Subject: 10-inch FPV quadcopter for our web shop

Hello,

We sell radio-controlled aircraft online and want our own 10-inch FPV quadcopter drone. Our buyers fly long distances by camera and carry small loads over open country. We expect to sell 20,000 a year at about 350 dollars, so parts and assembly should stay under 170.

It must lift 4 kg, hung below it on the owner's 20 mm strap. One rotor must reach 45 N of thrust at 14,560 rpm. Without battery or load it may weigh 1.2 kg at most. Our pack is a six-cell lithium, 22.2 V and 8 Ah, weighs 1.1 kg and has an XT60 lead with the pin half. On it we want 20 minutes in the air without a load and 5 minutes of hover with the full one.

The pilot's view comes from a standard 19 mm wide analogue camera with M2 side screws, which the owner can set anywhere from level to 35 degrees upward. Video goes out at 5.8 GHz and 2.5 W, and control comes in at 915 MHz. Replacement boards with the usual 30.5 mm square of M3 holes must fit.

Most of our returns come from parcels that were dropped and from first crashes. With propellers and video antenna off, the aircraft must go into a carton of 420 x 350 x 150 mm inside, with those parts packed above it, and survive a 1 m drop. An owner must be able to change a damaged arm with its motor at home, with hand tools and no soldering.

It flies outdoors in dry weather, from grass and dusty ground.

Please send us your proposal.

Regards,
Product manager

The designer's answer:

**1. What the load asks of each rotor**

The 1.2 kg allowed for the aircraft, a 1.1 kg pack and 4 kg of load make 6.3 kg, or 62 N. Each rotor hovers at 15.5 N. The frame's worst case is one rotor at its full 45 N.

**2. Rotor spacing: wide, to suit the carton**

The 350 mm side of the carton limits the fore-and-aft spacing to 313 mm with a 37 mm motor. A square layout at that limit has a 443 mm diagonal and leaves 59 mm between left and right discs. I space the rotors 329 mm across and 272 mm fore and aft. The diagonal falls to 427 mm, so the arms are shorter. The lane down the middle grows to 75 mm, which gives the antenna, battery plug and pack lead more room. The discs still clear each other by 18 mm fore and aft.

The load takes the belly, so the battery goes on top.

**3. Frame material: cost against 100 g**

Routed carbon plate would save roughly 100 g, by estimate. But every carbon plate has to be cut round its outline, while aluminium can be blanked in a press. The cost aim and 20,000 a year decide for 7075-T6, and the mass limit allows it if the legs and fuse still to be added stay within the 50 g left. All seven flat pieces use one 2 mm gauge. Of these, only the middle plate is 6061-T6, which is soft enough for press nuts to clinch.

**4. Arms: 7 mm plate, grooved into an I-beam**

A solid 11 x 7 mm shank is heavier than it needs to be. A groove 4 mm high and 4 mm deep in each edge leaves a 3 mm web. It takes about 12 g off each arm and keeps 86% of the bending stiffness.

- Stress at the groove's root end: 45 N x 164 mm / 77.6 mm³ = 95 MPa, against about 500 MPa.
- Lift at the motor: 45 x 177³ / (3 x 71,000 x 272) = about 4 mm.

Root, brace lug and motor pad stay solid. Each root is held by three M3 screws between the bottom and middle plates. A brace on each side ties the front arm to the rear one.

**5. Hanging the load**

A hook would cost another part and ground clearance. Instead, two 3 x 21 mm slots in the bottom plate leave a 10 mm bar, and the strap loops over it between the arm roots. At 1.7 times the load's weight the bar sees 68 N x 21 mm / 8 / 6.7 mm³ = 27 MPa.

**6. Rotor drive: direct, no gears**

The four drives are alike. Full thrust takes about 0.9 N m. A 900 rpm/V motor gives 0.0106 N m per ampere, so 85 A delivers it. Its no-load speed of 19,980 rpm at 22.2 V leaves enough voltage at 14,560 rpm. A gearbox would add mass and wear without being needed.

- **Bearings:** two 685 bearings stand 21.2 mm apart between centres. Thrust goes through a washer under the lower one to a shoulder in the aluminium base.
- **Preload:** an O-ring under the shaft's collar preloads both bearings and takes up the scatter in the stack.
- **Rotor:** a steel ring with a 1.6 mm wall carries 14 magnets, with a 0.2 mm air gap.
- **Propeller:** three blades of 5-inch pitch in glass-filled nylon, held by one M5 lock nut so that it ships loose.

Loaded hover takes 0.9 x 15.5/45 = 0.31 N m at about 8,540 rpm. A stator 15 mm high lasts at only 0.30 N m, 3% too little. At equal current density the torque grows with the stator's height, and so does the surface that sheds the heat, so mine is 18 mm high: 0.30 x 18/15 = 0.36 N m, or 16% in hand, for about 70 g more on the four motors.

**7. Current and heat**

Loaded hover needs about 1,110 W at the shafts, or 50 A before losses and an estimated 53 A or more after them. The controller limits the total to 60 A lasting and 120 A for 10 s. The higher limit lifts an estimated 1.7 times the loaded weight. Two thermal pads lead the speed controller's heat into the middle plate and arms. Both boards stand on grommets at the 30.5 mm square.

**8. Camera and tail**

Two plates 19 mm apart hold the camera on M2 screws. A second screw on each side, 5.5 mm from the pivot, runs in a curved slot that ends the travel at 0 and 40 degrees. Screw friction holds the setting.

Battery socket and antenna jack both point 35 degrees upward, on parallel axes 14.5 mm apart, so the plug passes the antenna. Their TPU holders push onto the rear standoffs and give in a knock.

**9. Wiring that lets an arm come off**

Three 2.3 mm leads run along the top of each arm, under a 68 mm cover, to a three-pole plug. Unplugging it frees the motor. Battery leads run under the top plate to the speed controller, where a 1,000 µF capacitor lies across the supply. Signal leads are thin ribbons, and the camera's has a loop for the tilt.

**Making**

- Bottom, middle and top plates, braces, camera plates: blanked and anodised. Outlines and windows are open to a punch.
- Arms: routed from plate, edges grooved, anodised.
- Standoffs: turned and tapped.
- Motor base and bell cap: turned, then milled.
- Flux ring: turned steel, zinc plated.
- Shaft: turned, hardened and ground.
- Propellers, socket holder, antenna mount: injection moulded, with draft and cored hubs or undersides.
- Battery and landing pads: die-cut rubber. Lead covers: PVC profile cut to length.
- Boards: placed and reflowed.
- Bought: wound stators, magnets, bearings, O-rings, camera, radios, antennas, connectors, capacitor, grommets, thermal pads and fasteners.

**Assembly**

1. Lay the arms on the bottom plate, add the middle plate with its press nuts, then the screws and short standoffs.
2. Bolt on the braces and long standoffs.
3. Build and balance the motors, then fit them with their plugs, lead covers and landing pads.
4. Fit the transmitter and receiver.
5. Solder the leads to the speed controller on the bench. Fit it on its thermal pads, then the flight controller.
6. Fit the antenna mount, receiver antenna, socket holder and camera.
7. Close with the top plate and battery pad.
8. Check motor direction and failsafe, with a dummy load on the antenna jack. The video antenna and then the propellers go on last, after unpacking.

To change an arm, the owner takes off the top plate (eight screws), parts the motor plug and peels its socket off the arm. Three screws at the root come out, one of them after its lock nut on the boards, and two with lock nuts at the brace. The arm then slides outward.

**Check against the brief**

- **4 kg load:** met for strength, with 95 MPa in the arms and 27 MPa in the strap's bar against about 500 MPa. Holding a loaded hover is to be tested: by estimate the motors have 16% of lasting torque in hand, and with the aircraft at 1.2 kg and the pack down to 21 V, the 60 A limit suffices only if at least 1,110 W / (60 A x 21 V) = 88% of the battery's power reaches the shafts. A motor that overheats drops aircraft and load, so the motors have to pass a heat run at loaded hover before release.
- **45 N at 14,560 rpm:** to be tested on a thrust stand. The motor has the torque for it for about a second. All four rotors together are held to an estimated 104 N by the current limit, 1.7 times the loaded weight.
- **1.2 kg:** to be weighed with the legs and fuse, which have to share the 50 g left. The pieces as drawn come to 1.09 kg, and the leads and the parts on the boards add an estimated 55 g, which makes the specification's 1.15 kg.
- **20 minutes unloaded:** to be tested. Scaled from the loaded hover to an aircraft of 1.2 kg, 53 A x (2.3/6.3)^1.5 plus 1 A for the electronics is about 13 A, and 80% of 8 Ah then lasts about 30 minutes.
- **5 minutes loaded:** to be tested. Even 60 A would leave 6.4 minutes.
- **Pack:** met for the XT60 pin half. Most other makers' packs carry the opposite half and need an adapter. Fit is open until you give us the pack's size, as it rises past the discs and has to clear them within their 75 mm lane. The socket is rated at 60 A, so its heating at 120 A for 10 s has to be measured before release, and the limit lowered if it gets too hot.
- **Camera:** met, 19 mm wide, 0 to 40 degrees.
- **Radios and 30.5 mm boards:** met, with a 5.8 GHz transmitter of 2.5 W, a 915 MHz receiver, and four M3 screws on the 30.5 mm square.
- **Carton:** met. The aircraft measures about 368 x 309 x 69 mm, with 81 mm left above it. Four propellers of about 12 mm and the 21 mm thick antenna take 69 mm of that even when stacked. The legs have to find room too, once they are sized.
- **1 m drop:** to be tested.
- **Arm change without soldering:** met, with 13 screws, three nuts and a plug. It takes a 2 mm hex key, a 5.5 mm spanner, and pliers to hold the round standoff.
- **Dust and grass:** missed with a load on, which in practice needs a stand for take-off; to be tested without one. The motors are open and only the bearings' shields keep grit out. Removable legs, taller than the tallest load, must be added, and the landing pads stay for the carton and for flights without a load; the buyer has to name that height, and the legs add mass and a part to pack.
- **170 dollars:** not costed. Parts and assembly have to be priced at 20,000 a year before release. Blanked aluminium in one gauge and moulded propellers and tail pieces serve it.

**Weak spots as drawn**

- The bottom plate stands 10 mm above the ground, so a taller load has to take off from a stand.
- In a hard crash this frame stays bent, where carbon would spring back or split. An owner can change a bent arm; whether the plates stay straight has to be found in crash tests, and any that bend have to be stiffened.
- There is no switch or fuse. Disarming stops the motors, and pulling the plug cuts the power. A crash can short a battery lead against the aluminium and start a fire, so the positive lead needs a fuse at the socket, chosen to carry 120 A for 10 s and still clear a short. That protection is missed: the pack's short-circuit current, which the fuse must be able to break, and a firm place for it in the tail have to be worked out.

The model that follows still has no legs and no fuse. The fuse and the motors' heat run hold up its release, and so do the legs, since the brief wants loaded flights from grass.

design.py (build123d, millimetres) builds the pieces and their assembly, and ends with product, the parts list, where each made piece names the folder of its shop programs. Its other words: bodies: what moves as one, the first standing still; joins: how the copies of a body hold; joints: a tree, each at 0 in the pose drawn; holds_by: the pair that keeps a setting, or hand, or load; stops: copies that meet at the end of a range; cables: drawn only; order: each copy with the way it comes from, and how far; show: about six seconds of the product at work; carries: the load of its use; yearly: how many are made in a year; spec: the ratings, loads, sizes and flows of such a product; drives: what moves each axis; tools: tool points with their payload; balances: it walks, flies, swims or balances; tolerances: datums, sizes and fits that matter, by piece. Part 1 of 2:

FILE: design.py
"""10-inch long-range FPV quadcopter. The nose points to -y, the aircraft's left is +x."""
import functools
import math

from build123d import *


# ---------------------------------------------------------------- layout
ROTOR_X, ROTOR_Y = 164.5, 136
ARM_SWEEP = 35.5
CORNERS = [(1, -1), (-1, -1), (-1, 1), (1, 1)]  # front left, front right, rear right, rear left
ROTORS = ["front left rotor", "front right rotor", "rear right rotor", "rear left rotor"]
PARKED = [0, 60, 78, 71]
SPIN = [-1, 1, -1, 1]  # seen from above, 1 is anticlockwise

ARM_T, PLATE_T = 7, 2  # sheet thicknesses
FOOT_L, FOOT_W, FOOT_H, FOOT_AT = 20, 9, 12, -29  # firm landing pads under the arms, which 6 kg squeezes by 0.3
LONG_POST, POST_D = 35, 5
SHORT_POST = LONG_POST - PLATE_T - ARM_T
ARM_Z = FOOT_H
BOTTOM_Z = ARM_Z - PLATE_T
DECK_Z = ARM_Z + ARM_T
MIDDLE_TOP = DECK_Z + PLATE_T
TOP_Z = ARM_Z + LONG_POST

M2_CLEAR, M3_CLEAR, PRESS_NUT_HOLE = 2.2, 3.2, 4.2
M3_CORE, DRILL_POINT = 2.5, 118
STACK_PITCH, RADIO_PITCH, RADIO_Y = 30.5, 20, 63.5  # the standard 30.5 and 20 mm board squares
ROOT_NUT, WAIST_POST, NOSE_POST, TAIL_POST = (18.8, 26.3), (9.6, 35.2), (16, -89), (10, 98.3)
BRACE_SCREWS = [(118.8, 92.4), (125.5, 96.8)]


def both(points):
    """The points and their images across the centre line."""
    return [(side * x, y) for x, y in points for side in (1, -1)]


def four(point):
    return [(sx * point[0], sy * point[1]) for sx, sy in CORNERS]


def across(half):
    """A whole outline from its +x half; corners are (x, y, radius)."""
    return half + [(-x, y, r) for x, y, r in reversed(half) if x]


def along(half):
    """The same from its +y half."""
    return half + [(x, -y, r) for x, y, r in reversed(half) if y]


def flipped(corners):
    return [(-x, y, r) for x, y, r in corners]


def turned(x, y, angle):
    c, s = math.cos(math.radians(angle)), math.sin(math.radians(angle))
    return x * c - y * s, x * s + y * c


def on_arm(x, y, r=None):
    """A point of the rear left quarter, measured from that arm's motor axis, along and across the arm."""
    point = turned(x - ROTOR_X, y - ROTOR_Y, -ARM_SWEEP)
    return point if r is None else (*point, r)


def oblong(x, y, w, h, r=0):
    return [(x + sx * w / 2, y + sy * h / 2, r) for sx, sy in CORNERS]


STACK_HOLES = four((STACK_PITCH / 2, STACK_PITCH / 2))
RADIO_HOLES = [(x, y + RADIO_Y) for x, y in four((RADIO_PITCH / 2, RADIO_PITCH / 2))]
SPARE_HOLES = [(x, y + RADIO_Y) for x, y in STACK_HOLES]
END_POSTS = both([NOSE_POST, TAIL_POST])

# ---------------------------------------------------------------- frame
FRAME_STOCK, NUT_STOCK = "aluminium 7075-T6", "aluminium 6061-T6"  # the middle plate is softer, so that its nuts clinch
ARM_W, ARM_NECK = 11, 10
MOTOR_PCD, SHAFT_RELIEF = 19, 8  # 3118 motor face, four M3 on a 19 mm circle
MOTOR_HOLES = [turned(MOTOR_PCD / 2, 0, 45 + 90 * k) for k in range(4)]
ROOT_GAP = 0.1  # the four roots nest against each other
# A groove in each edge makes the shank an I-beam that is about as light and as stiff as a carbon one:
# the full thrust of 45 N puts 95 MPa on it and lifts the motor by 4.2
ARM_WEB, GROOVE_H, GROOVE_R = 3, 4, 7
GROOVE_Y = ARM_WEB / 2 + GROOVE_R
GROOVES = [(1, -164, -18), (-1, -164, -75), (-1, -42, -18)]  # side, and the centres of its run-outs; root, lug and motor pad stay solid
ARM_OUTLINE = [
    (24.2, 0, 0.8), (14, 8, 3), (7, 12.5, 4), (0, 8.5, 4), (-8, 12.5, 4), (-13, 6, 3), (-19, ARM_NECK - ARM_W / 2, 8),
    (-46, ARM_NECK - ARM_W / 2, 20), (-58, ARM_W / 2, 20),
    (-176, ARM_W / 2, 3), on_arm(12.5, 40.2, 3), on_arm(5, 39.5, 3), on_arm(4.5, 31, 2.5), on_arm(ROOT_GAP, 31, 0.5),
    on_arm(ROOT_GAP, 21, 0.5), on_arm(7, 19, 3), on_arm(11, 10, 3), on_arm(11, ROOT_GAP, 0.5), on_arm(18.8, ROOT_GAP, 0.5),
    on_arm(18.8, 18, 4), on_arm(23.4, 25.2, 3), (-177, -ARM_W / 2, 2),
    (-71.5, -ARM_W / 2, 3), (-65, -13.2, 4), (-52, -13.2, 4), (-45.5, -ARM_W / 2, 3),
    (-13.4, -ARM_W / 2, 3), (-8, -12.5, 4), (0, -8.5, 4), (7, -12.5, 4), (14, -8, 3)]
ARM_HOLES = MOTOR_HOLES + [on_arm(*p) for p in (ROOT_NUT, WAIST_POST, (STACK_PITCH / 2, STACK_PITCH / 2), *BRACE_SCREWS)]

CAMERA_W, CAMERA_Y, CAMERA_Z = 19, -99.5, ARM_Z + 19  # 19 mm micro camera
CAMERA_TILT, TILT_RANGE, LOCK_R, CAMERA_THREAD = 10, (0, 40), 5.5, 4.5
TAB_Y, TAB_L, TAB_PLAY = -86.4, 6, 0.3
RELIEF_W, RELIEF_L, RELIEF_R = 1.7, 1.1, 0.8  # at the corners of tabs and their slots


def tab_slot(x):
    """The slot of a camera plate's tab, with a relief to the side at each corner."""
    w, l = (PLATE_T + TAB_PLAY) / 2, (TAB_L + TAB_PLAY) / 2
    flank = along([(w + RELIEF_L, l, RELIEF_R), (w + RELIEF_L, l - RELIEF_W, RELIEF_R), (w, l - RELIEF_W, 0.2)])
    return [(x + u, TAB_Y + v, r) for u, v, r in across(flank)]


TAB_SLOTS = [tab_slot(side * (CAMERA_W + PLATE_T) / 2) for side in (1, -1)]

WAIST = [(24.3, 26, 3.5), (19, 17.5, 4), (19, -17.5, 4), (24.3, -26, 3.5)]
NOSE = [(15.6, -79, 2), (20.2, -85.5, 3), (20.2, -90, 5)]
BOTTOM_OUTLINE = across([(6, 99.5, 1.5), (6, 110, 2), (14, 110, 3), (14, 92, 4), (12.5, 85, 2), (20.4, 78.8, 3.4), (12.2, 71, 3), (14.8, 53.2, 2),
                         (18.6, 50, 2.5), (18.6, 39, 3), *WAIST, (17.2, -38.5, 3), *NOSE, (12, -101, 3)])
BOTTOM_WINDOWS = [across([(0, -46.3, 1.5), (5.4, -51, 1.5), (0, -55.2, 2.5)]),
                  across([(0, -59.5, 1.5), (5.2, -64, 1.5), (5.2, -79, 1.5), (0, -83.5, 1.5)]),
                  across([(4, 92.5, 2), (8.5, 86.5, 2), (4, 80.5, 2)])]
LEAD_HOLE = (-4.6, -57.2)
STRAP_X, STRAP_SLOT = 6.5, (3, 21)  # for the payload's 20 mm strap, which loops through the room between the arm roots
STRAP_SLOTS = [oblong(side * STRAP_X, 0, *STRAP_SLOT, 1.4) for side in (1, -1)]
MIDDLE_WINDOW = oblong(0, 0, 2 * STRAP_X + STRAP_SLOT[0], STRAP_SLOT[1], 3)  # over the strap
MIDDLE_OUTLINE = across([(6.5, 46, 2), (6.5, 40.3, 1.5), (12.5, 40.3, 3), (16, 38, 2), *WAIST,
                         (16, -38, 2), (12.5, -40.3, 3), (6.5, -40.3, 1.5), (6.5, -46, 2)])

TOP_FLANK = [(12.2, 69.5, 0), (14.6, 53, 10), (16.6, 42, 6), (16.6, 35, 4), (13.6, 27, 4)]
TOP_OUTLINE = across([(0, 92.7, 1.5), (5.4, 95.4, 1.5), (7.2, 106.8, 0.6), (13, 101.3, 2), (15.2, 88.8, 2), (11.7, 82, 2), (*TOP_FLANK[0][:2], 10), *TOP_FLANK[1:],
                      (13.6, -30, 4), (16.8, -39, 4), *NOSE, (13.6, -98.8, 1), (9.6, -98.8, 0.5), (9.6, -88.7, 9.4)])
TOP_WINDOWS = [across([(0, 76.2, 1.5), (4.4, 72.7, 1.5), (8.2, 46.8, 1.5), (0, 41, 1.5)]),
               across([(0, -45.5, 1.5), (4.9, -50.5, 1.5), (4.9, -77.3, 1.5), (0, -81.7, 1.5)])]
AERIAL_Y, AERIAL_D, AERIAL_SCREW_X, AERIAL_SCREW_D = 86.5, 8.5, 6.9, 2

PAD_T, PAD_SCREW_HOLE = 2, 6.4
PAD_OUTLINE = across([(0, 35.5, 0.5), (9.7, 42.5, 0.5), (9.3, 47, 0.5), (6.1, 63.8, 0.5), (*TOP_FLANK[0][:2], 0.5), *TOP_FLANK[1:],
                      (13.6, -29.8, 1.5), (10.6, -31.2, 1.5), (0, -18.4, 0.5)])
PAD_HALF = [[(1.4, 36, 0.6), (10.2, 26.4, 0.6), (1.4, 16.6, 0.6)], [(10, 23.3, 0.6), (10, 3.5, 0.6), (1.2, 13.3, 0.6)],
            [(1.4, 10.2, 0.6), (10.8, -0.5, 0.6), (1.4, -0.5, 0.6)], [(1.4, -3.8, 0.6), (10.8, -3.8, 0.6), (1.4, -14.4, 0.6)],
            [(10, -7.8, 0.6), (10, -27.5, 0.6), (1.2, -17.6, 0.6)]]
PAD_WINDOWS = PAD_HALF + [flipped(window) for window in PAD_HALF]

BRACE_X, BRACE_W = 114, 8.5  # its inner edge
BRACE_OUTLINE = along([(0, 93.5, 3), (12, 102.5, 3), (16.3, 97, 4), (BRACE_W, 33, 30)])
BRACE_SLOT = [(BRACE_W, 89, 1.5), (12.5, 92.5, 1.5), (13.6, 88.5, 2), (11.3, 69.8, 1.2), (BRACE_W, 69.8, 1.2)]
BRACE_SLOTS = [BRACE_SLOT, [(x, -y, r) for x, y, r in BRACE_SLOT]]
BRACE_HOLES = [(x - BRACE_X, side * y) for x, y in BRACE_SCREWS for side in (1, -1)]

# camera plate, seen from the side about the pivot
CHEEK_FOOT, CHEEK_HEAD, CHEEK_TAB = ARM_Z - CAMERA_Z, TOP_Z - CAMERA_Z, TAB_Y - CAMERA_Y


def tab(z, way):
    """The tab on the edge at z, from rear to front, between its two reliefs."""
    half = [(TAB_L / 2 + RELIEF_W, 0, 0.2), (TAB_L / 2 + RELIEF_W, -RELIEF_L, RELIEF_R), (TAB_L / 2, -RELIEF_L, RELIEF_R), (TAB_L / 2, PLATE_T, 0.5)]
    return [(CHEEK_TAB + u, z + way * v, r) for u, v, r in across(half)]


CHEEK_OUTLINE = [(21, CHEEK_HEAD, 1), *tab(CHEEK_HEAD, 1), (-2, CHEEK_HEAD, 1.5), (-3, 6.5, 4), (-10, -1, 3), (-10, -9, 3), (-1, CHEEK_FOOT, 2),
                 *tab(CHEEK_FOOT, -1)[::-1], (21, CHEEK_FOOT, 1), (18.5, -1.5, 10)]
CHEEK_WINDOW = [(15.5, 11.5, 1.5), (3, 11.5, 1.5), (7, -1.5, 3), (5, -14.5, 1.5), (15.5, -14.5, 1.5), (13.5, -1.5, 6)]
LOCK_PLAY = 1  # degrees that the screw goes past the centre of the slot's end
LOCK_ENDS = (TILT_RANGE[0] + LOCK_PLAY, TILT_RANGE[1] - LOCK_PLAY)

# camera, about its pivot: a barrel that rounds off from its back cover into the lens; y, width, corner radius
CAMERA_BODY = [(6.2, 17.4, 5.6), (4.2, 18.4, 7.2), (1.8, 18.8, 8.6), (-0.6, 18.6, 9), (-2.4, 17.6, 8.6), (-3.7, 15.8, 7.8), (-4.7, 13.4, 6.6)]
CAMERA_BACK, BACK_R, EAR_W = 7.6, 6, 4.6  # a flat ear on each side takes the two screws
LENS = [(6.7, -4.7), (6.7, -5.5), (6.4, -5.8), (6.7, -6.1), (6.7, -7), (5.9, -7.7), (5.9, -8.3), (6.6, -8.9), (6.6, -13.8, 0.7),
        (5, -13.8), (5, -13.4), (5.5, -13.4), (5.5, -13)]  # M12 x 0.5, with its lock ring; radius, y

POST_THREAD, POST_DRILL, POST_CHAMFER = 8.5, 11.5, 0.3
COVER_FROM, COVER_L = -125, 68
COVER_HALF = [(4.3, 0), (5.8, 0), (5.7, 1.2), (3.1, 3.5), (2.7, 2.5), (4.3, 1.1)]
COVER_SECTION = [*COVER_HALF[:4], *[(-y, z) for y, z in (*COVER_HALF[3::-1], *COVER_HALF[:3:-1])], *COVER_HALF[4:]]

# ---------------------------------------------------------------- motor, heights above the arm
BEARING_BORE, BEARING_OD, BEARING_W, BEARING_RACE = 5, 11, 5, 6.9  # 685
BALL_CIRCLE, BALL_D, BALL_PLAY = 8, 1.6, 0.02
BEARING_SEAT, JOURNAL_D = BEARING_OD - 0.01, BEARING_BORE - 0.01  # the outer rings are a light press fit, the shaft slides through the inner ones
BASE_T, BASE_D, LOBE_R, BASE_STEP_D, TUBE_TOP, TUBE_BORE, LOW_BEARING_Z = 5, 27, 3.5, 16, 26.7, 9.6, 0.5
STATOR_D, STATOR_BORE, STATOR_H, STATOR_Z, TEETH, TOOTH_W, SHOE_T, YOKE_D, SLOT_GAP, END_TURNS = 31, 14, 18, 8, 12, 2.8, 1.2, 17.2, 1.8, 2
TUBE_D = STATOR_BORE - 0.05
POLES, AIR_GAP, MAGNET_ARC, BOND = 14, 0.2, 20, 0.03
BELL_D, RING_WALL, RING_Z, RING_H = 37, 1.6, 7, 22  # the wall carries the magnets' flux at under 1.7 T
RING_BORE = BELL_D - 2 * RING_WALL
SHAFT_PRESS, RING_PRESS, LEAD_IN = 0.02, 0.05, 0.3  # the shaft's fit only centres the cap: the propeller's nut clamps it on the collar
# An O-ring under the collar takes up the stack's scatter and preloads both bearings with about 20 N;
# the end screw draws its washer tight on the shaft's end, not on the bearing.
COLLAR_D, CORD, CORD_SQUEEZE = 6.8, 1, 0.2
COLLAR_Z = TUBE_TOP + CORD - CORD_SQUEEZE
SEAT_Z, SEAT_D, SPIGOT_BORE, RIM_H, RIM_EDGE = 33.5, 15, 31.8, 1.6, 0.6
CAP_Z, MAGNET_TOP = RING_Z + RING_H, STATOR_Z + STATOR_H
COMB_H, COMB_D, COMB_PLAY = 2, RING_BORE - 0.1, 0.3  # the spigot ends in teeth that space the magnets; their play in degrees
COMB_ARC = MAGNET_ARC + COMB_PLAY
SPOKES, SPOKE_W, VENT_R, VENT_CORNER, GRIP_W, GRIP_DEPTH, GRIP_FROM = 6, 2.6, (8, 15.8), 1.8, 2, 0.4, 5
BELL_PHASE = 20
SHAFT_FROM, SHAFT_TOP, SHAFT_THREAD, SHANK_D, END_THREAD, END_DRILL = LOW_BEARING_Z, 49.5, 11.5, 4.98, 6.5, 9.5
LOBE = [(MOTOR_PCD / 2 + LOBE_R, -LOBE_R, 3), (MOTOR_PCD / 2 + LOBE_R, LOBE_R, 3), (8.4, LOBE_R, 3.3), (LOBE_R, 8.4, 3.3)]
BASE_OUTLINE = [(*turned(x, y, 45 + 90 * k), r) for k in range(4) for x, y, r in LOBE]

# ---------------------------------------------------------------- propeller, 10 x 5 inch, about the middle of its hub
BLADES, HUB_D, HUB_H, HUB_BORE, HUB_DRAFT = 3, 21, 8, 5, 0.6  # the bore is reamed, and centres it on the shaft
HUB_POCKET, HUB_FLOOR, HUB_RIB = (4.6, 8.4), 2.2, 1.6  # cored from below
EDGE_LAND = 0.6
ROOT_FILLET = 0.8  # all round each blade, where it meets the hub
# The leading edge arches, so that the sections' centres lie on a gently rising line and the blade's own pull offsets the thrust's bending.
# radius, leading edge, trailing edge; then blade angle, thickness and the leading edge's height
BLADE = [(6, -6.8, 6.6, 13, 3.6, 1.1), (11, -7.9, 7.7, 17, 3.5, 1.4), (17, -9.2, 8.9, 21.5, 3.3, 2.4), (24, -10.3, 10.1, 25, 3.1, 3.6),
         (32, -11, 10.9, 26.5, 2.8, 4.5), (41, -11.4, 11.1, 25, 2.5, 4.7), (51, -11.5, 10.5, 21.5, 2.3, 4.4), (62, -11.1, 9.6, 18, 2.1, 3.9),
         (75, -10.4, 8.2, 15, 1.9, 3.3), (90, -9.3, 6.7, 12.7, 1.7, 2.8), (104, -8.2, 5.3, 11, 1.5, 2.3), (114, -7.3, 4.4, 10, 1.35, 2),
         (120, -6.6, 3.9, 9.5, 1.25, 1.85), (123.5, -5.6, 3.6, 9.3, 1.15, 1.7), (125.7, -3.7, 3.3, 9.1, 1.05, 1.4), (127, -0.8, 3, 9, 0.95, 1)]
AEROFOIL = [(0, 0), (0.04, 0.36), (0.13, 0.75), (0.32, 1), (0.55, 0.87), (0.8, 0.47), (1, 0)]  # share of chord, share of the back's rise

# ---------------------------------------------------------------- tail, y from the rear standoffs
RAKE, DRAFT, SHUT_DRAFT = 35, 1, 3
SLEEVE_D, SLEEVE_BORE, MOUNT_H = 8.4, 4.8, 20
HOLDER_H = LONG_POST - MOUNT_H
PANEL_T, SOCKET_AT, JACK_AT = 3, (16.2, 11), (15.7, 13)  # heights
# XT60 panel connector: two sockets for 3.5 mm pins, 7.2 apart, in a housing of 16 x 8.2 that is bevelled on the minus side
XT60_W, XT60_H, XT60_OUT, XT60_PINS, XT60_PIN_D, XT60_SCREWS, XT60_FLANGE = 16, 8.2, 12.2, 7.2, 3.5, 21, (27, 8.6, 3)
XT60_TIP, XT60_KEY, XT60_BORE, XT60_RECESS = (15.6, 8), 2.4, 4.6, 0.5
XT60_DEPTH, XT60_BACK, XT60_CUPS = 8, -10, -15.5
HOLDER_PLAN = across([(14, -5.2, 0), (16.8, -2.2, 0), (16.8, 9.2, 0), (15.7, 10.4, 0), (15.7, 18.6, 0), (14, 21, 0)])
HOLDER_ROOM_W, HOLDER_NOTCH_W, HOLDER_DECK_T = 27.8, 10.4, 2.6
FORK_H, TOWER_W, TOWER_H, WELL_W, SMA_HOLE, TUNNEL_W, TUNNEL_H = 8, 23.2, 18.3, 16.6, 6.5, 4.8, 6.3
CROTCH = (6.8, 32.9, 0)
MOUNT_PLAN = across([(11.8, 0, 0), (11.8, 19.4, 0), (8.6, 22.2, 0), (8.6, 25, 0), (10.8, 28.2, 0), (13.6, 28.6, 0), (16.3, 31.5, 0), (16.3, 41.3, 0),
                     (12.7, 41.3, 0), (12.7, 32.6, 0), (11.6, 31.3, 0), (7.8, 31.3, 0), CROTCH])
FORK_POCKET = [(4.2, 19.3, 0.6), (9, 19.3, 0.6), (6.8, 21.6, 0.6), (6.8, 25.6, 0.6), (9.4, 29.5, 0.6), (4.2, 29.5, 0.6)]  # cored from below
DIPOLE_Y, DIPOLE_Z, DIPOLE_GRIP, DIPOLE_SPAN, DIPOLE_STEM = 35.3, 4, 3.2, 134.4, 9
JAW_SEAT, JAW_MOUTH = DIPOLE_GRIP - 0.3, 1.6
SMA_D, SMA_PITCH, SMA_AF = 6.35, 0.706, 8  # SMA, 1/4-36
JACK_HEX, JACK_GRIP = 3, 0.2  # two ribs behind the panel grip the jack's hexagon
STEM_D, DOME_D, DOME_H, ANTENNA_L = 4, 21, 14.5, 163

# ---------------------------------------------------------------- electrics
BOARD_T, BOARD_W, BOARD_R, GROMMET_HOLE, GROMMET_D, GROMMET_H, NUT_H = 1.6, 38, 3.5, 4, 6, 8, 1.5
GROMMET_FLANGE = (GROMMET_H - BOARD_T) / 2
STACK_Z = MIDDLE_TOP + NUT_H
ESC_Z = STACK_Z + GROMMET_FLANGE
FC_Z = ESC_Z + GROMMET_H
GROMMET_SQUEEZE = 0.6
STACK_NUT_Z = STACK_Z + 2 * GROMMET_H - GROMMET_SQUEEZE
FC_OUTLINE = oblong(0, 0, BOARD_W, BOARD_W, BOARD_R)
# The speed controller has two bridges on each wing, its link on a tongue in front and the battery's lands on a tab behind the standoffs.
POST_GAP, WING_X, TONGUE_X, TONGUE_Y, TAB_END = 1.5, 13.5, 6.8, 41.5, 53
NOTCH = POST_D / 2 + POST_GAP
NECK_X, WING_Y, TAB_FROM = WAIST_POST[0] - NOTCH, WAIST_POST[1] - NOTCH, WAIST_POST[1] + NOTCH
BITE_X, BITE_D, BITE_PITCH, BITES = 19.8, 1, 2, 11  # both sides keep the perforations at which it is broken out of its panel
BITE_END = BITE_PITCH * BITES / 2
ESC_FLANK = along([(NECK_X, WING_Y, NOTCH - 0.1), (WING_X, WING_Y, 1), (WING_X, BOARD_W / 2, 1), (BOARD_W / 2, BOARD_W / 2, BOARD_R),
                   (BOARD_W / 2, BITE_END + 1, 0.5), (BITE_X, BITE_END + 0.2, 0)])
ESC_OUTLINE = across([(WING_X, TAB_END, 1.5), (WING_X, TAB_FROM, 1.5), (NECK_X, TAB_FROM, NOTCH - 0.1), *ESC_FLANK,
                      (NECK_X, -WAIST_POST[1] - 1, 2), (TONGUE_X, -TAB_FROM, 2), (TONGUE_X, -TONGUE_Y, 1)])
FIRST_ROW, ROW_PITCH = 16, 5.8  # of the MOSFETs
GAP_PAD, GAP_PAD_Y = (18, 17, 4), FIRST_ROW + ROW_PITCH  # pressed 0.3 by the lower MOSFETs, it leads their heat into the frame
PHASE_X, PHASE_Y, PHASE_HOLE = 11.4, (19.3, 23.9, 28.5), 1.8
BATTERY_PAD, BATTERY_HOLE = (10, 45), 3.5
CAN_D, CAN_L, CAN_Y, CAN_LEADS, CAN_LEAD_D = 12.5, 20, 38.5, 5, 0.6
CAN_PAD, CAN_HOLE, CAN_BEND = (CAN_LEADS / 2, 33), 0.9, 1.5
CAN_BED, CAN_BED_Y, CAN_LIFT = (8, 12, 2), 46.5, 0.5  # the capacitor is bedded on the tab, between the lands, and floats with the board
CAN_RISE = CAN_LIFT + CAN_D / 2
CAN_Z = ESC_Z + BOARD_T + CAN_RISE
PLUG_AT, PLUG_W, PLUG_H, PLUG_L, PLUG_CAP_L = -154.5, 11.2, 5.2, 11, 6.3  # MR30 pair
PHASE_WIRE, BATTERY_WIRE = 2.3, 4.5
VTX_SIZE, RX_SIZE, RX_AT, TAPE_T = (24, 26, 8), (9.6, 18, 3.5), (-10.7, -60), 0.5
LINK_X, VIDEO_X, RX_X, VTX_X = -3, 7, -7, -6  # the sockets of the flight controller's leads
UP = (Align.CENTER, Align.CENTER, Align.MIN)
DOWN = (Align.CENTER, Align.CENTER, Align.MAX)


# ---------------------------------------------------------------- sketches
def outline(corners, plane=Plane.XY):
    """The face inside corners (x, y, radius)."""
    with BuildSketch(plane) as sketch:
        with BuildLine():
            FilletPolyline([c[:2] for c in corners], radius=[c[2] if len(c) > 2 else 0 for c in corners], close=True)
        make_face()
    face = sketch.sketch.face()
    return face if face.normal_at().dot(plane.z_dir) > 0 else -face


def section(points):
    """Half of a round piece, as (radius, z)."""
    return outline(points, Plane.XZ)


def raked(origin, out, up):
    """(y, z) of a point that lies out along the tail's rake and up across it."""
    y, z = turned(out, up, RAKE)
    return origin[0] + y, origin[1] + z


def rake_plane(origin):
    return Plane((0, *origin), x_dir=(-1, 0, 0), z_dir=(0, *turned(1, 0, RAKE)))


def lean(height, angle=DRAFT):
    return height * math.tan(math.radians(angle))


def point_length(d):
    return d / 2 / math.tan(math.radians(DRILL_POINT / 2))


def tapped_end(z, way, thread, drilled):
    """The inner line of an M3 hole from the face at z, to its drill's point."""
    return [(1.5 + 0.2, z), (1.5, z + way * 0.2), (1.5, z + way * thread), (M3_CORE / 2, z + way * thread),
            (M3_CORE / 2, z + way * drilled), (0, z + way * (drilled + point_length(M3_CORE)))]


# ---------------------------------------------------------------- frame pieces
def make_arm():
    with BuildPart() as arm:
        extrude(outline(ARM_OUTLINE), ARM_T)
        Hole(SHAFT_RELIEF / 2)
        with Locations(*ARM_HOLES):
            Hole(M3_CLEAR / 2)
        with BuildSketch(Plane.XY.offset((ARM_T - GROOVE_H) / 2)):
            for side, start, end in GROOVES:
                with Locations(((start + end) / 2, side * GROOVE_Y)):
                    SlotCenterToCenter(end - start, 2 * GROOVE_R)
        extrude(amount=GROOVE_H, mode=Mode.SUBTRACT)
    return arm.part


def make_bottom_plate():
    with BuildPart() as plate:
        extrude(outline(BOTTOM_OUTLINE), PLATE_T)
        for window in BOTTOM_WINDOWS + TAB_SLOTS + STRAP_SLOTS:
            extrude(outline(window), PLATE_T, mode=Mode.SUBTRACT)
        with Locations(*four(ROOT_NUT), *four(WAIST_POST), *STACK_HOLES, *END_POSTS, *SPARE_HOLES):
            Hole(M3_CLEAR / 2)
        with Locations(*RADIO_HOLES, LEAD_HOLE):
            Hole(M2_CLEAR / 2)
    return plate.part


def make_middle_plate():
    with BuildPart() as plate:
        extrude(outline(MIDDLE_OUTLINE), PLATE_T)
        extrude(outline(MIDDLE_WINDOW), PLATE_T, mode=Mode.SUBTRACT)
        with Locations(*four(ROOT_NUT), *STACK_HOLES):
            Hole(PRESS_NUT_HOLE / 2)
        with Locations(*four(WAIST_POST)):
            Hole(M3_CLEAR / 2)
    return plate.part


def make_top_plate():
    with BuildPart() as plate:
        extrude(outline(TOP_OUTLINE), PLATE_T)
        for window in TOP_WINDOWS + TAB_SLOTS:
            extrude(outline(window), PLATE_T, mode=Mode.SUBTRACT)
        with Locations((0, AERIAL_Y)):
            Hole(AERIAL_D / 2)
        with Locations(*both([(AERIAL_SCREW_X, AERIAL_Y)])):
            Hole(AERIAL_SCREW_D / 2)
        with Locations(*four(WAIST_POST), *END_POSTS):
            Hole(M3_CLEAR / 2)
    return plate.part


def make_brace():
    with BuildPart() as brace:
        extrude(outline(BRACE_OUTLINE), PLATE_T)
        for slot in BRACE_SLOTS:
            extrude(outline(slot), PLATE_T, mode=Mode.SUBTRACT)
        with Locations(*BRACE_HOLES):
            Hole(M3_CLEAR / 2)
    return brace.part


def lock_at(tilt):
    """Where the camera's lock screw stands at that tilt."""
    return turned(0, -LOCK_R, -tilt)


def make_camera_plate():
    with BuildPart() as cheek:
        extrude(outline(CHEEK_OUTLINE), PLATE_T)
        extrude(outline(CHEEK_WINDOW), PLATE_T, mode=Mode.SUBTRACT)
        Hole(M2_CLEAR / 2)
        with BuildSketch():
            SlotArc(Edge.make_three_point_arc(lock_at(LOCK_ENDS[0]), lock_at(sum(LOCK_ENDS) / 2), lock_at(LOCK_ENDS[1])), M2_CLEAR)
        extrude(amount=PLATE_T, mode=Mode.SUBTRACT)
    return cheek.part


def standoff(length):
    r, c = POST_D / 2, POST_CHAMFER
    with BuildPart() as post:
        revolve(section([(r - c, 0), (r, c), (r, length - c), (r - c, length), *tapped_end(length, -1, POST_THREAD, POST_DRILL),
                         *tapped_end(0, 1, POST_THREAD, POST_DRILL)[::-1]]))
    return post.part


def make_short_standoff():
    return standoff(SHORT_POST)


def make_long_standoff():
    return standoff(LONG_POST)


def make_battery_pad():
    with BuildPart() as pad:
        extrude(outline(PAD_OUTLINE), PAD_T)
        for window in PAD_WINDOWS:
            extrude(outline(window), PAD_T, mode=Mode.SUBTRACT)
        with Locations(*both([WAIST_POST])):
            Hole(PAD_SCREW_HOLE / 2)
    return pad.part


FOOT_OUTLINE = oblong(0, 0, FOOT_L, FOOT_W, 3)


def make_landing_pad():
    with BuildPart() as foot:
        extrude(outline(FOOT_OUTLINE), FOOT_H)
    return foot.part


def make_lead_cover():
    with BuildPart() as cover:
        extrude(outline(COVER_SECTION, Plane.YZ), COVER_L)
    return cover.part


# ---------------------------------------------------------------- motor pieces
def make_motor_base():
    seat, c = BEARING_SEAT / 2, LEAD_IN
    with BuildPart() as base:
        revolve(section([(seat + c, 0), (BASE_D / 2, 0), (BASE_D / 2, BASE_T), (BASE_STEP_D / 2, BASE_T), (BASE_STEP_D / 2, STATOR_Z), (TUBE_D / 2, STATOR_Z),
                         (TUBE_D / 2, TUBE_TOP - c), (TUBE_D / 2 - c, TUBE_TOP), (seat + c, TUBE_TOP), (seat, TUBE_TOP - c), (seat, TUBE_TOP - BEARING_W),
                         (TUBE_BORE / 2, TUBE_TOP - BEARING_W), (TUBE_BORE / 2, LOW_BEARING_Z + BEARING_W), (seat, LOW_BEARING_Z + BEARING_W), (seat, c)]))
        extrude(outline(BASE_OUTLINE), TUBE_TOP, mode=Mode.INTERSECT)
        with Locations(*MOTOR_HOLES):
            Cylinder(1.5, BASE_T, align=UP, mode=Mode.SUBTRACT)
    return base.part


def vent():
    """One opening of the bell, between two spokes."""
    with BuildSketch() as sketch:
        Circle(VENT_R[1])
        Circle(VENT_R[0], mode=Mode.SUBTRACT)
        apex, half = SPOKE_W / 2 / math.sin(math.pi / SPOKES), 180 / SPOKES
        Polygon((apex, 0), *[(apex + x, y) for x, y in (turned(BELL_D, 0, -half), turned(BELL_D, 0, half))], align=None, mode=Mode.INTERSECT)
        fillet(sketch.vertices(), VENT_CORNER)
    return sketch.sketch.face()


def make_bell_cap():
    bore, spigot, c, tips = BEARING_BORE / 2, (RING_BORE + RING_PRESS) / 2, LEAD_IN, MAGNET_TOP - COMB_H
    with BuildPart() as cap:
        revolve(section([(bore + c, CAP_Z), (SPIGOT_BORE / 2, CAP_Z), (SPIGOT_BORE / 2, tips), (COMB_D / 2 - c, tips), (COMB_D / 2, tips + c),
                         (COMB_D / 2, MAGNET_TOP), (spigot, MAGNET_TOP + c), (spigot, CAP_Z), (BELL_D / 2, CAP_Z), (BELL_D / 2, CAP_Z + RIM_H - RIM_EDGE),
                         (BELL_D / 2 - RIM_EDGE, CAP_Z + RIM_H), (SEAT_D / 2, SEAT_Z), (bore, SEAT_Z), (bore, CAP_Z + c)]))
        with BuildSketch(Plane.XY.offset(tips)):  # a notch for each magnet, whose floor stops it
            with PolarLocations(0, POLES):
                Polygon(*[turned(r, 0, side * COMB_ARC / 2) for r, side in ((STATOR_D / 2, -1), (BELL_D / 2, -1), (BELL_D / 2, 1), (STATOR_D / 2, 1))], align=None)
        extrude(amount=COMB_H, mode=Mode.SUBTRACT)
        for k in range(SPOKES):
            extrude(vent().rotate(Axis.Z, 360 * k / SPOKES), SEAT_Z, mode=Mode.SUBTRACT)
        with BuildSketch(Plane.XY.offset(SEAT_Z - GRIP_DEPTH)):  # grooves that bite into the propeller's hub
            with PolarLocations(GRIP_FROM + 3, SPOKES):
                SlotCenterToCenter(6, GRIP_W)
        extrude(amount=GRIP_DEPTH, mode=Mode.SUBTRACT)
    return cap.part


def make_flux_ring():
    r, c = RING_BORE / 2, LEAD_IN
    with BuildPart() as ring:
        revolve(section([(r, 0), (BELL_D / 2 - c, 0), (BELL_D / 2, c), (BELL_D / 2, RING_H), (r + c, RING_H), (r, RING_H - c)]))
    return ring.part


def make_motor_shaft():
    journal, seat, c = JOURNAL_D / 2, (BEARING_BORE + SHAFT_PRESS) / 2, LEAD_IN
    with BuildPart() as shaft:
        revolve(section([(journal - c, SHAFT_FROM), (journal, SHAFT_FROM + c), (journal, COLLAR_Z), (COLLAR_D / 2, COLLAR_Z), (COLLAR_D / 2, CAP_Z), (seat, CAP_Z),
                         (seat, SEAT_Z - 0.5), (SHANK_D / 2, SEAT_Z - 0.2), (SHANK_D / 2, SHAFT_TOP - SHAFT_THREAD), (2.5, SHAFT_TOP - SHAFT_THREAD),
                         (2.5, SHAFT_TOP - 0.5), (2, SHAFT_TOP), (1, SHAFT_TOP), (0, SHAFT_TOP - 1 / math.tan(math.radians(30))),
                         *tapped_end(SHAFT_FROM, 1, END_THREAD, END_DRILL)[::-1]]))
    return shaft.part


def make_stator_core():
    with BuildPart() as core:
        with BuildSketch():
            Circle(STATOR_D / 2)
            Circle(STATOR_D / 2 - SHOE_T, mode=Mode.SUBTRACT)
            with PolarLocations(STATOR_D / 2, TEETH, 180 / TEETH):
                Rectangle(4 * SHOE_T, SLOT_GAP, mode=Mode.SUBTRACT)
            with PolarLocations((STATOR_D + YOKE_D - 2 * SHOE_T) / 4, TEETH):
                Rectangle((STATOR_D - YOKE_D) / 2, TOOTH_W)
            Circle(YOKE_D / 2)
            Circle(STATOR_BORE / 2, mode=Mode.SUBTRACT)
        extrude(amount=STATOR_H)
    return core.part


def make_stator_winding():
    inner, outer = YOKE_D / 2 + 0.3, STATOR_D / 2 - SHOE_T - 0.5
    with BuildPart() as coil:
        for radius, width in ((inner, 4.3), (outer, 5.8)):
            with BuildSketch(Plane.YZ.offset(radius)):
                with Locations((0, STATOR_H / 2)):
                    RectangleRounded(width, STATOR_H + 2 * END_TURNS, 1.9)
        loft(ruled=True)
        Box(STATOR_D, TOOTH_W, STATOR_H, align=UP, mode=Mode.SUBTRACT)
    with BuildPart() as winding:
        with PolarLocations(0, TEETH):
            add(coil.part)
        revolve(section(oblong(inner + 1.2, -1.1, 1.4, 1.2)))  # the links between the coils
    return winding.part


def make_magnet():
    with BuildPart() as magnet:
        revolve(section([(r, z) for r, z in ((STATOR_D / 2 + AIR_GAP, 0), (RING_BORE / 2 - BOND, 0), (RING_BORE / 2 - BOND, STATOR_H), (STATOR_D / 2 + AIR_GAP, STATOR_H))]),
                revolution_arc=MAGNET_ARC)
    return magnet.part


def tube(outer, bore, length):
    with BuildPart() as ring:
        Cylinder(outer / 2, length, align=UP)
        Hole(bore / 2)
    return ring.part


def make_bearing_inner():
    with BuildPart() as ring:
        add(tube(BEARING_RACE, BEARING_BORE, BEARING_W))
        with Locations((0, 0, BEARING_W / 2)):
            Torus(BALL_CIRCLE / 2, BALL_D / 2 + BALL_PLAY, mode=Mode.SUBTRACT)
    return ring.part


def make_bearing_outer():
    """With its shields, and its balls as one ring"""
    with BuildPart() as ring:
        add(tube(BEARING_OD, BEARING_RACE + 0.4, BEARING_W))
        with Locations((0, 0, BEARING_W / 2)):
            Torus(BALL_CIRCLE / 2, BALL_D / 2)
    return ring.part


def make_preload_ring():
    with BuildPart() as ring:
        Torus((BEARING_BORE + CORD) / 2, CORD / 2)
    return ring.part


def blade_section(row, hand):
    """hand 1 turns clockwise. The face is flat, the back cambered."""
    x, lead, trail, angle, thick, high = row
    on_chord = lambda share, rise: (hand * (lead + share * (trail - lead)), high - lean(share * (trail - lead), angle) + rise)
    with BuildSketch(Plane.YZ.offset(x)) as sketch:
        with BuildLine():
            back = [on_chord(share, EDGE_LAND / 2 + rise * (thick - EDGE_LAND)) for share, rise in AEROFOIL]
            add(Edge.make_spline([Vector(p) for p in back], parameters=[math.sqrt(share + 0.02) for share, _ in AEROFOIL]))
            Polyline(back[-1], on_chord(1, -EDGE_LAND / 2), on_chord(0, -EDGE_LAND / 2), back[0])
        make_face()
    return sketch.sketch.face()


def hub_pockets():
    with BuildPart() as pockets:
        depth = HUB_H - HUB_FLOOR
        revolve(section([(HUB_POCKET[0], -HUB_H / 2), (HUB_POCKET[1], -HUB_H / 2), (HUB_POCKET[1] - lean(depth), depth - HUB_H / 2), (HUB_POCKET[0] + lean(depth), depth - HUB_H / 2)]))
        rib = outline(across([(HUB_RIB / 2, -HUB_H / 2, 0), (HUB_RIB / 2 + lean(HUB_H), HUB_H / 2, 0)]), Plane.YZ)
        for k in range(BLADES):
            extrude(rib.rotate(Axis.Z, 180 * k / BLADES), HUB_D, both=True, mode=Mode.SUBTRACT)
    return pockets.part


def propeller(hand):
    with BuildPart() as blade:
        loft([blade_section(row, hand) for row in BLADE])
    with BuildPart() as prop:
        revolve(section([(0, -HUB_H / 2), (HUB_D / 2, -HUB_H / 2), (HUB_D / 2 - lean(HUB_H, HUB_DRAFT), HUB_H / 2, 0.4), (0, HUB_H / 2)]).rotate(Axis.Z, 180 / BLADES))
        with PolarLocations(0, BLADES):
            add(blade.part)
        roots = [edge for wall in prop.faces().filter_by(GeomType.CONE) for root in wall.inner_wires() for edge in root.edges()]
        fillet(roots, ROOT_FILLET)
        add(hub_pockets(), mode=Mode.SUBTRACT)
        Hole(HUB_BORE / 2)
    return prop.part


def make_propeller_cw():
    return propeller(1)


def make_propeller_ccw():
    return propeller(-1)


# ---------------------------------------------------------------- tail pieces
HOOD_UP, HOOD_IN, HOOD_REACH, PANEL_DOWN, PANEL_UP = 7.7, 4.7, -8, -7, 6


def drafted_bar(width, y0, y1, z0, z1, narrowing=1):
    """A bar along y, width wide at z0, whose sides lean in (1) or out (-1) toward z1."""
    with BuildPart() as bar:
        extrude(outline(across([(width / 2, z0, 0), (width / 2 - narrowing * lean(z1 - z0), z1, 0)]), Plane.XZ.offset(-y1)), y1 - y0)
    return bar.part


def side_profile(points, width):
    with BuildPart() as bar:
        extrude(outline(points, Plane.YZ), width / 2, both=True)
    return bar.part


@functools.cache
def socket_holder_body():
    """The holder's outside, before it is hollowed from below."""
    at = functools.partial(raked, SOCKET_AT)
    brow, foot, lip = at(0, PANEL_UP), at(0, PANEL_DOWN), at(HOOD_REACH, HOOD_UP)
    on_hood = lambda z: (lip[0] + (z - lip[1]) / math.tan(math.radians(RAKE)), z)
    front, under = HOLDER_PLAN[0][1] + 0.1, HOLDER_H - HOLDER_DECK_T
    with BuildPart() as body:
        extrude(outline(HOLDER_PLAN), HOLDER_H + 2, taper=DRAFT)
        add(side_profile([(front, 0), (front + lean(HOLDER_H, SHUT_DRAFT), HOLDER_H), on_hood(HOLDER_H), on_hood(brow[1]), brow, foot,
                          (foot[0] + lean(foot[1], SHUT_DRAFT), 0)], 40), mode=Mode.INTERSECT)
        notch = side_profile([(-10, under), on_hood(under), on_hood(HOLDER_H + 2), (-10, HOLDER_H + 2)], 40)
        add(notch & drafted_bar(HOLDER_NOTCH_W, -10, 20, under, HOLDER_H + 2, -1), mode=Mode.SUBTRACT)
    return body.part


def socket_screw_holes():
    with BuildPart() as pins:
        with BuildSketch(rake_plane(SOCKET_AT).offset(-PANEL_T)):
            with Locations(*both([(XT60_SCREWS / 2, 0)])):
                Circle(M2_CLEAR / 2)
        extrude(amount=PANEL_T)
    return pins.part


def make_socket_holder():
    at = functools.partial(raked, SOCKET_AT)
    under, heel = HOLDER_H - HOLDER_DECK_T, at(HOOD_REACH, HOOD_IN)
    with BuildPart() as holder:
        add(socket_holder_body())
        room = side_profile([(-10, 0), (-10, under), (heel[0] - lean(under - heel[1], RAKE), under), heel, at(-PANEL_T, HOOD_IN), at(-PANEL_T, PANEL_DOWN),
                             at(2, PANEL_DOWN), (25, 0)], 40)
        add(room & drafted_bar(HOLDER_ROOM_W, -10, 25, 0, HOLDER_H), mode=Mode.SUBTRACT)
        slot = side_profile([at(-PANEL_T - 1, XT60_H / 2 + 0.1), at(1, XT60_H / 2 + 0.1), at(1, PANEL_DOWN - 1), at(-PANEL_T - 1, PANEL_DOWN - 1)], 40)
        add(slot & drafted_bar(XT60_W + 0.7, 0, 25, 0, HOLDER_H + 2), mode=Mode.SUBTRACT)
        with Locations(*both([(TAIL_POST[0], 0)])):
            Cone(SLEEVE_D / 2 - lean(under), SLEEVE_D / 2, under, align=UP)
            Hole(SLEEVE_BORE / 2)
        add(socket_screw_holes(), mode=Mode.SUBTRACT)
    return holder.part


@functools.cache
def antenna_mount_body():
    """The mount's outside, before the room under its panel, its holes and jaws are cut."""
    on_panel = lambda out, z: (raked(JACK_AT, out, 0)[0] - lean(z - raked(JACK_AT, out, 0)[1], RAKE), z)
    top = on_panel(-PANEL_T, TOWER_H)
    with BuildPart() as body:
        extrude(outline(MOUNT_PLAN), FORK_H, taper=DRAFT)
        half, nose, _ = CROTCH
        add(side_profile([(nose, 0), (nose + 1, 0), (nose + 1, FORK_H), (nose - lean(FORK_H, SHUT_DRAFT), FORK_H)], 2 * half + 2), mode=Mode.SUBTRACT)
        tower = side_profile([(1, FORK_H), (1, TOWER_H), on_panel(0, TOWER_H), on_panel(0, FORK_H)], 40)
        add(tower & drafted_bar(TOWER_W, 0, 25, FORK_H, TOWER_H))
        well = side_profile([(-5, 0), (top[0] - lean(TOWER_H, SHUT_DRAFT), 0), top, (-5, TOWER_H)], 40)
        add(well & drafted_bar(WELL_W - 2 * lean(TOWER_H), -5, 25, 0, TOWER_H, -1), mode=Mode.SUBTRACT)
        with Locations(*both([(TAIL_POST[0], 0)])):
            Cone(SLEEVE_D / 2 + 0.2, SLEEVE_D / 2 + 0.2 - lean(MOUNT_H), MOUNT_H, align=UP)
    return body.part


def jaw_slot(x0, x1):
    """The seat of the receiver's dipole, with its narrower mouth and lead-in."""
    tip = max(y for _, y, _ in MOUNT_PLAN)
    with BuildPart() as slot:
        with BuildSketch(Plane.YZ.offset(x0)):
            with Locations((DIPOLE_Y, DIPOLE_Z)):
                Circle(JAW_SEAT / 2)
                Polygon(*[c[:2] for c in along([(0, JAW_MOUTH / 2, 0), (2.5, JAW_MOUTH / 2, 0), (tip - DIPOLE_Y + 1, DIPOLE_GRIP / 2 + 0.5, 0)])][::-1], align=None)
        extrude(amount=x1 - x0, dir=(1, 0, 0))
    return slot.part


def jack_hole():
    with BuildPart() as pin:
        with BuildSketch(rake_plane(JACK_AT).offset(-PANEL_T)):
            Circle(SMA_HOLE / 2)
        extrude(amount=PANEL_T)
    return pin.part


def fork_pockets():
    with BuildPart() as pockets:
        extrude(outline(FORK_POCKET), TUNNEL_H, taper=DRAFT)
        mirror(about=Plane.YZ)
    return pockets.part


def make_antenna_mount():
    on_back = lambda z: (raked(JACK_AT, -PANEL_T, 0)[0] - lean(z - raked(JACK_AT, -PANEL_T, 0)[1], RAKE), z)
    top, knee = on_back(TOWER_H), on_back(TUNNEL_H - 1)
    with BuildPart() as mount:
        add(antenna_mount_body())
        room = side_profile([(top[0] - lean(TOWER_H, SHUT_DRAFT), 0), top, knee, (knee[0] + lean(knee[1]), 0)], 40)
        ribs = side_profile([raked(JACK_AT, out, up) for out, up in ((0, -25), (0, 25), (-PANEL_T - JACK_HEX, 25), (-PANEL_T - JACK_HEX, -25))], 40)
        ribs -= drafted_bar(SMA_AF - JACK_GRIP + 2 * lean(raked(JACK_AT, -PANEL_T, 0)[1]), 0, 25, 0, TOWER_H)
        add((room & drafted_bar(WELL_W + 0.4, 0, 25, 0, TOWER_H)) - ribs, mode=Mode.SUBTRACT)
        add(drafted_bar(TUNNEL_W, 12, DIPOLE_Y, 0, TUNNEL_H), mode=Mode.SUBTRACT)
        add(fork_pockets(), mode=Mode.SUBTRACT)
        with Locations(*both([(TAIL_POST[0], 0)])):
            Hole(SLEEVE_BORE / 2)
        add(jack_hole(), mode=Mode.SUBTRACT)
        add([jaw_slot(12, 20), jaw_slot(-20, -12)], mode=Mode.SUBTRACT)
    return mount.part


# ---------------------------------------------------------------- boards
PHASE_PADS = [p for y in PHASE_Y for p in four((PHASE_X, y))]


def speed_controller_face():
    with BuildSketch() as sketch:
        add(outline(ESC_OUTLINE))
        with GridLocations(2 * BITE_X, BITE_PITCH, 2, BITES):
            Circle(BITE_D / 2, mode=Mode.SUBTRACT)
    return sketch.sketch.face()


def make_speed_controller():
    with BuildPart() as board:
        extrude(speed_controller_face(), BOARD_T)
        for places, d in ((STACK_HOLES, GROMMET_HOLE), (PHASE_PADS, PHASE_HOLE), (both([BATTERY_PAD]), BATTERY_HOLE), (both([CAN_PAD]), CAN_HOLE)):
            with Locations(*places):
                Hole(d / 2)
    return board.part


def make_flight_controller():
    with BuildPart() as board:
        extrude(outline(FC_OUTLINE), BOARD_T)
        with Locations(*STACK_HOLES):
            Hole(GROMMET_HOLE / 2)
    return board.part


# ---------------------------------------------------------------- bought units
def make_grommet():
    r, waist = GROMMET_D / 2, GROMMET_HOLE / 2
    with BuildPart() as grommet:
        revolve(section([(1.5, 0), (r - 0.6, 0), (r, 0.8), (r, GROMMET_FLANGE), (waist, GROMMET_FLANGE), (waist, GROMMET_FLANGE + BOARD_T),
                         (r, GROMMET_FLANGE + BOARD_T), (r, GROMMET_H - 0.8), (r - 0.6, GROMMET_H), (1.5, GROMMET_H)]))
    return grommet.part

def make_capacitor():
    r = CAN_D / 2
    with BuildPart() as can:
        revolve(section([(0, 0), (r, 0, 0.6), (r, 1.6), (r - 0.5, 2.3), (r, 3), (r, CAN_L, 0.8), (0, CAN_L)]))
        for x, y in both([CAN_PAD]):
            with BuildLine() as wire:
                FilletPolyline((x, 0, 0), (x, 0, y - CAN_Y), (x, CAN_RISE + BOARD_T + 1, y - CAN_Y), radius=CAN_BEND)
            with BuildSketch():
                with Locations((x, 0)):
                    Circle(CAN_LEAD_D / 2)
            sweep(path=wire.line)
    return can.part


def make_capacitor_pad():
    with BuildPart() as pad:
        Box(*CAN_BED, align=UP)
        with Locations(Location((0, 0, CAN_RISE), (90, 0, 0))):
            Cylinder(CAN_D / 2, CAN_L, mode=Mode.SUBTRACT)
    return pad.part


def make_thermal_pad():
    with BuildPart() as pad:
        Box(*GAP_PAD, align=UP)
    return pad.part


def plug_section(x):
    return outline(oblong(0, PLUG_H / 2, PLUG_W, PLUG_H, 1.4), Plane.YZ.offset(x))


def plug_pins():
    return [(k * 3.5, PLUG_H / 2) for k in (-1, 0, 1)]


def make_motor_socket():
    """The shrouded half of the MR30 pair, along x."""
    with BuildPart() as socket:
        extrude(plug_section(-PLUG_L / 2), PLUG_L - 1.6)
        extrude(outline(oblong(0, PLUG_H / 2, PLUG_W - 1.6, PLUG_H - 1.6, 1), Plane.YZ.offset(-2.5)), PLUG_L, mode=Mode.SUBTRACT)
        with BuildSketch(Plane.YZ.offset(-PLUG_L / 2 + 1.2)):
            with Locations((0, PLUG_H / 2)):
                Rectangle(PLUG_W + 1, PLUG_H + 1)
                RectangleRounded(PLUG_W - 0.8, PLUG_H - 0.8, 1, mode=Mode.SUBTRACT)
        extrude(amount=0.4, mode=Mode.SUBTRACT)
    return socket.part


def make_motor_plug():
    with BuildPart() as plug:
        extrude(plug_section(PLUG_L / 2 - 1.2), 1.2)
        extrude(outline(oblong(0, PLUG_H / 2, PLUG_W - 1.6, PLUG_H - 1.6, 1), Plane.YZ.offset(-2.5)), PLUG_L / 2 + 1.3)
    return plug.part


def make_plug_cap():
    with BuildPart() as cap:
        extrude(plug_section(0), PLUG_CAP_L)
        with BuildSketch(Plane.YZ.offset(PLUG_CAP_L)):
            with Locations(*plug_pins()):
                Circle(PHASE_WIRE / 2 + 0.15)
        extrude(amount=1 - PLUG_CAP_L, mode=Mode.SUBTRACT)
    return cap.part


def keyed(w, h, r, bevel_r, z):
    return outline(along([(-w / 2, h / 2, r), (w / 2 - XT60_KEY, h / 2, bevel_r), (w / 2, h / 2 - XT60_KEY, bevel_r)]), Plane.XY.offset(z))


def make_battery_socket():
    """About the panel's face; the pack's plug comes from +z, and minus lies at +x."""
    with BuildPart() as socket:
        root = keyed(XT60_W, XT60_H, 2, 1.5, 0)
        loft([root, keyed(*XT60_TIP, 3.2, 3, XT60_OUT)], ruled=True)
        fillet(socket.edges().group_by(Axis.Z)[-1], 0.6)
        extrude(root, XT60_BACK)
        with BuildSketch(Plane.XY.offset(-PANEL_T)):
            RectangleRounded(XT60_FLANGE[0], XT60_FLANGE[1], 3)
        extrude(amount=-XT60_FLANGE[2])
        with Locations(*both([(XT60_PINS / 2, 0)])):
            Hole(XT60_BORE / 2)
        with Locations(*both([(XT60_SCREWS / 2, 0)])):
            Hole(1)
    return socket.part


def make_battery_contact():
    """A gold-plated sleeve with a lead-in at its mouth, and a solder cup behind the housing."""
    mouth, r, bore = XT60_OUT - XT60_RECESS, XT60_BORE / 2, XT60_PIN_D / 2
    with BuildPart() as contact:
        revolve(section([(1.7, XT60_CUPS), (2.1, XT60_CUPS), (2.1, XT60_BACK), (r, XT60_BACK), (r, mouth), (bore + 0.3, mouth), (bore, mouth - 0.5),
                         (bore, mouth - XT60_DEPTH), (0, mouth - XT60_DEPTH), (0, XT60_BACK - 1), (1.7, XT60_BACK - 1)]))
    return contact.part


def hexagon(af, z, height):
    with BuildPart() as prism:
        with BuildSketch(Plane.XY.offset(z)):
            RegularPolygon(af / 2, 6, major_radius=False)
        extrude(amount=height)
    return prism.part


JACK_OUT, JACK_BACK, JACK_NUT = 7, -11, 1.8


def make_antenna_jack():
    with BuildPart() as jack:
        revolve(section([(0, JACK_BACK), (1.8, JACK_BACK), (1.8, -PANEL_T), (SMA_D / 2, -PANEL_T), (SMA_D / 2, JACK_OUT), (0, JACK_OUT)]))
        add(hexagon(SMA_AF, -PANEL_T - JACK_HEX, JACK_HEX).rotate(Axis.Z, 30))
    return jack.part


def make_jack_nut():
    with BuildPart() as nut:
        add(hexagon(SMA_AF, 0, JACK_NUT))
        Hole(SMA_D / 2)
    return nut.part


def make_video_antenna():
    r, neck = DOME_D / 2, ANTENNA_L - DOME_H
    with BuildPart() as antenna:
        revolve(section([(0, 10), (2.7, 10), (2.7, 14), (STEM_D / 2, 16), (STEM_D / 2, neck), (r, neck, 1.5), (r, ANTENNA_L, 1.5), (0, ANTENNA_L)]))
        add(hexagon(SMA_AF, JACK_NUT + 0.7, 7.5))
        Cylinder(SMA_D / 2, JACK_OUT, align=UP, mode=Mode.SUBTRACT)
    return antenna.part


def make_receiver_antenna():
    half = [(DIPOLE_SPAN / 2, 0), (DIPOLE_SPAN / 2, 1.4, 0.8), (58.8, 1.4), (58, 0.85), (19.6, 0.85), (18.6, 1.4), (16.6, DIPOLE_GRIP / 2),
            (11, DIPOLE_GRIP / 2), (3, 2.2)]
    with BuildPart() as dipole:
        revolve(outline(half + [(-c[0], *c[1:]) for c in reversed(half)]), Axis.X)
        with BuildSketch(Plane.XZ):
            Circle(1.9)
        extrude(amount=DIPOLE_STEM)
    return dipole.part


def make_camera():
    """About its pivot; it looks along -y."""
    with BuildPart() as camera:
        with BuildSketch(Plane.XZ.offset(-CAMERA_BACK)):
            RectangleRounded(CAMERA_W - 0.4, CAMERA_W - 0.4, BACK_R)
        extrude(amount=CAMERA_BACK - CAMERA_BODY[0][0])
        fillet(camera.edges().group_by(Axis.Y)[-1], 0.5)
        for y, width, radius in CAMERA_BODY:
            with BuildSketch(Plane.XZ.offset(-y)):
                RectangleRounded(width, width, radius)
        loft()
        revolve(outline([(0, LENS[0][1]), *LENS, (0, LENS[-1][1])]), Axis.Y)
        with BuildSketch(Plane.YZ):
            SlotCenterPoint((0, -LOCK_R / 2), lock_at(0), EAR_W)
        extrude(amount=CAMERA_W / 2, both=True)
        for side in (1, -1):
            with BuildSketch(Plane.YZ.offset(side * CAMERA_W / 2)):
                with Locations((0, 0), lock_at(0)):
                    Circle(1)
            extrude(amount=-side * CAMERA_THREAD, mode=Mode.SUBTRACT)
    return camera.part


def make_lens_glass():
    with BuildPart() as glass:
        with BuildSketch():
            with BuildLine():
                Polyline((0, -14.7), (0, -13), (5.5, -13), (5.5, -13.4), (5, -13.4), (5, -13.6))
                TangentArc((0, -14.7), (5, -13.6), tangent=(1, 0))
            make_face()
        revolve(axis=Axis.Y)
    return glass.part


def make_video_transmitter():
    w, l, h = VTX_SIZE
    with BuildPart() as vtx:
        with Locations(*four((RADIO_PITCH / 2, RADIO_PITCH / 2))):
            Cylinder(1.9, 1.5, align=UP)
        extrude(outline(oblong(0, 0, w, l, 1.8), Plane.XY.offset(1.5)), h - 1.5)
        with Locations((0, 0, h)):
            with GridLocations(2.6, 0, 6, 1):
                Box(1.4, l, 2.5, align=DOWN, mode=Mode.SUBTRACT)
        with Locations(Location((2, l / 2, 3.5), (-90, 0, 0))):
            Cylinder(1.7, 3, align=UP)  # MMCX socket
        with Locations(*four((RADIO_PITCH / 2, RADIO_PITCH / 2))):
            Cylinder(1, 4.5, align=UP, mode=Mode.SUBTRACT)
    return vtx.part


def make_receiver():
    with BuildPart() as receiver:
        Box(*RX_SIZE, align=UP)
        fillet(receiver.edges().filter_by(Axis.Y), 0.8)
    return receiver.part


def make_receiver_tape():
    with BuildPart() as tape:
        Box(RX_SIZE[0] - 2, RX_SIZE[1] - 1, TAPE_T, align=UP)
    return tape.part


# ---------------------------------------------------------------- fasteners
def screw(d, length, key, head):
    """head: the outer line of its head, as (radius, z)."""
    with BuildPart() as part:
        revolve(section([(0, -length), (0.38 * d, -length), (d / 2, 0.12 * d - length), (d / 2, 0), *head, (0, head[-1][1])]))
        add(hexagon(key, 0.45 * head[-1][1], 3), mode=Mode.SUBTRACT)
    return part.part


def button_screw(length):
    return screw(3, length, 2, [(2.85, 0), (2.85, 0.3), (2.3, 1.35, 2), (1.2, 1.65)])  # ISO 7380 M3


def cap_screw(length):
    return screw(2, length, 1.5, [(1.9, 0), (1.9, 1.8), (1.74, 2)])  # ISO 4762 M2
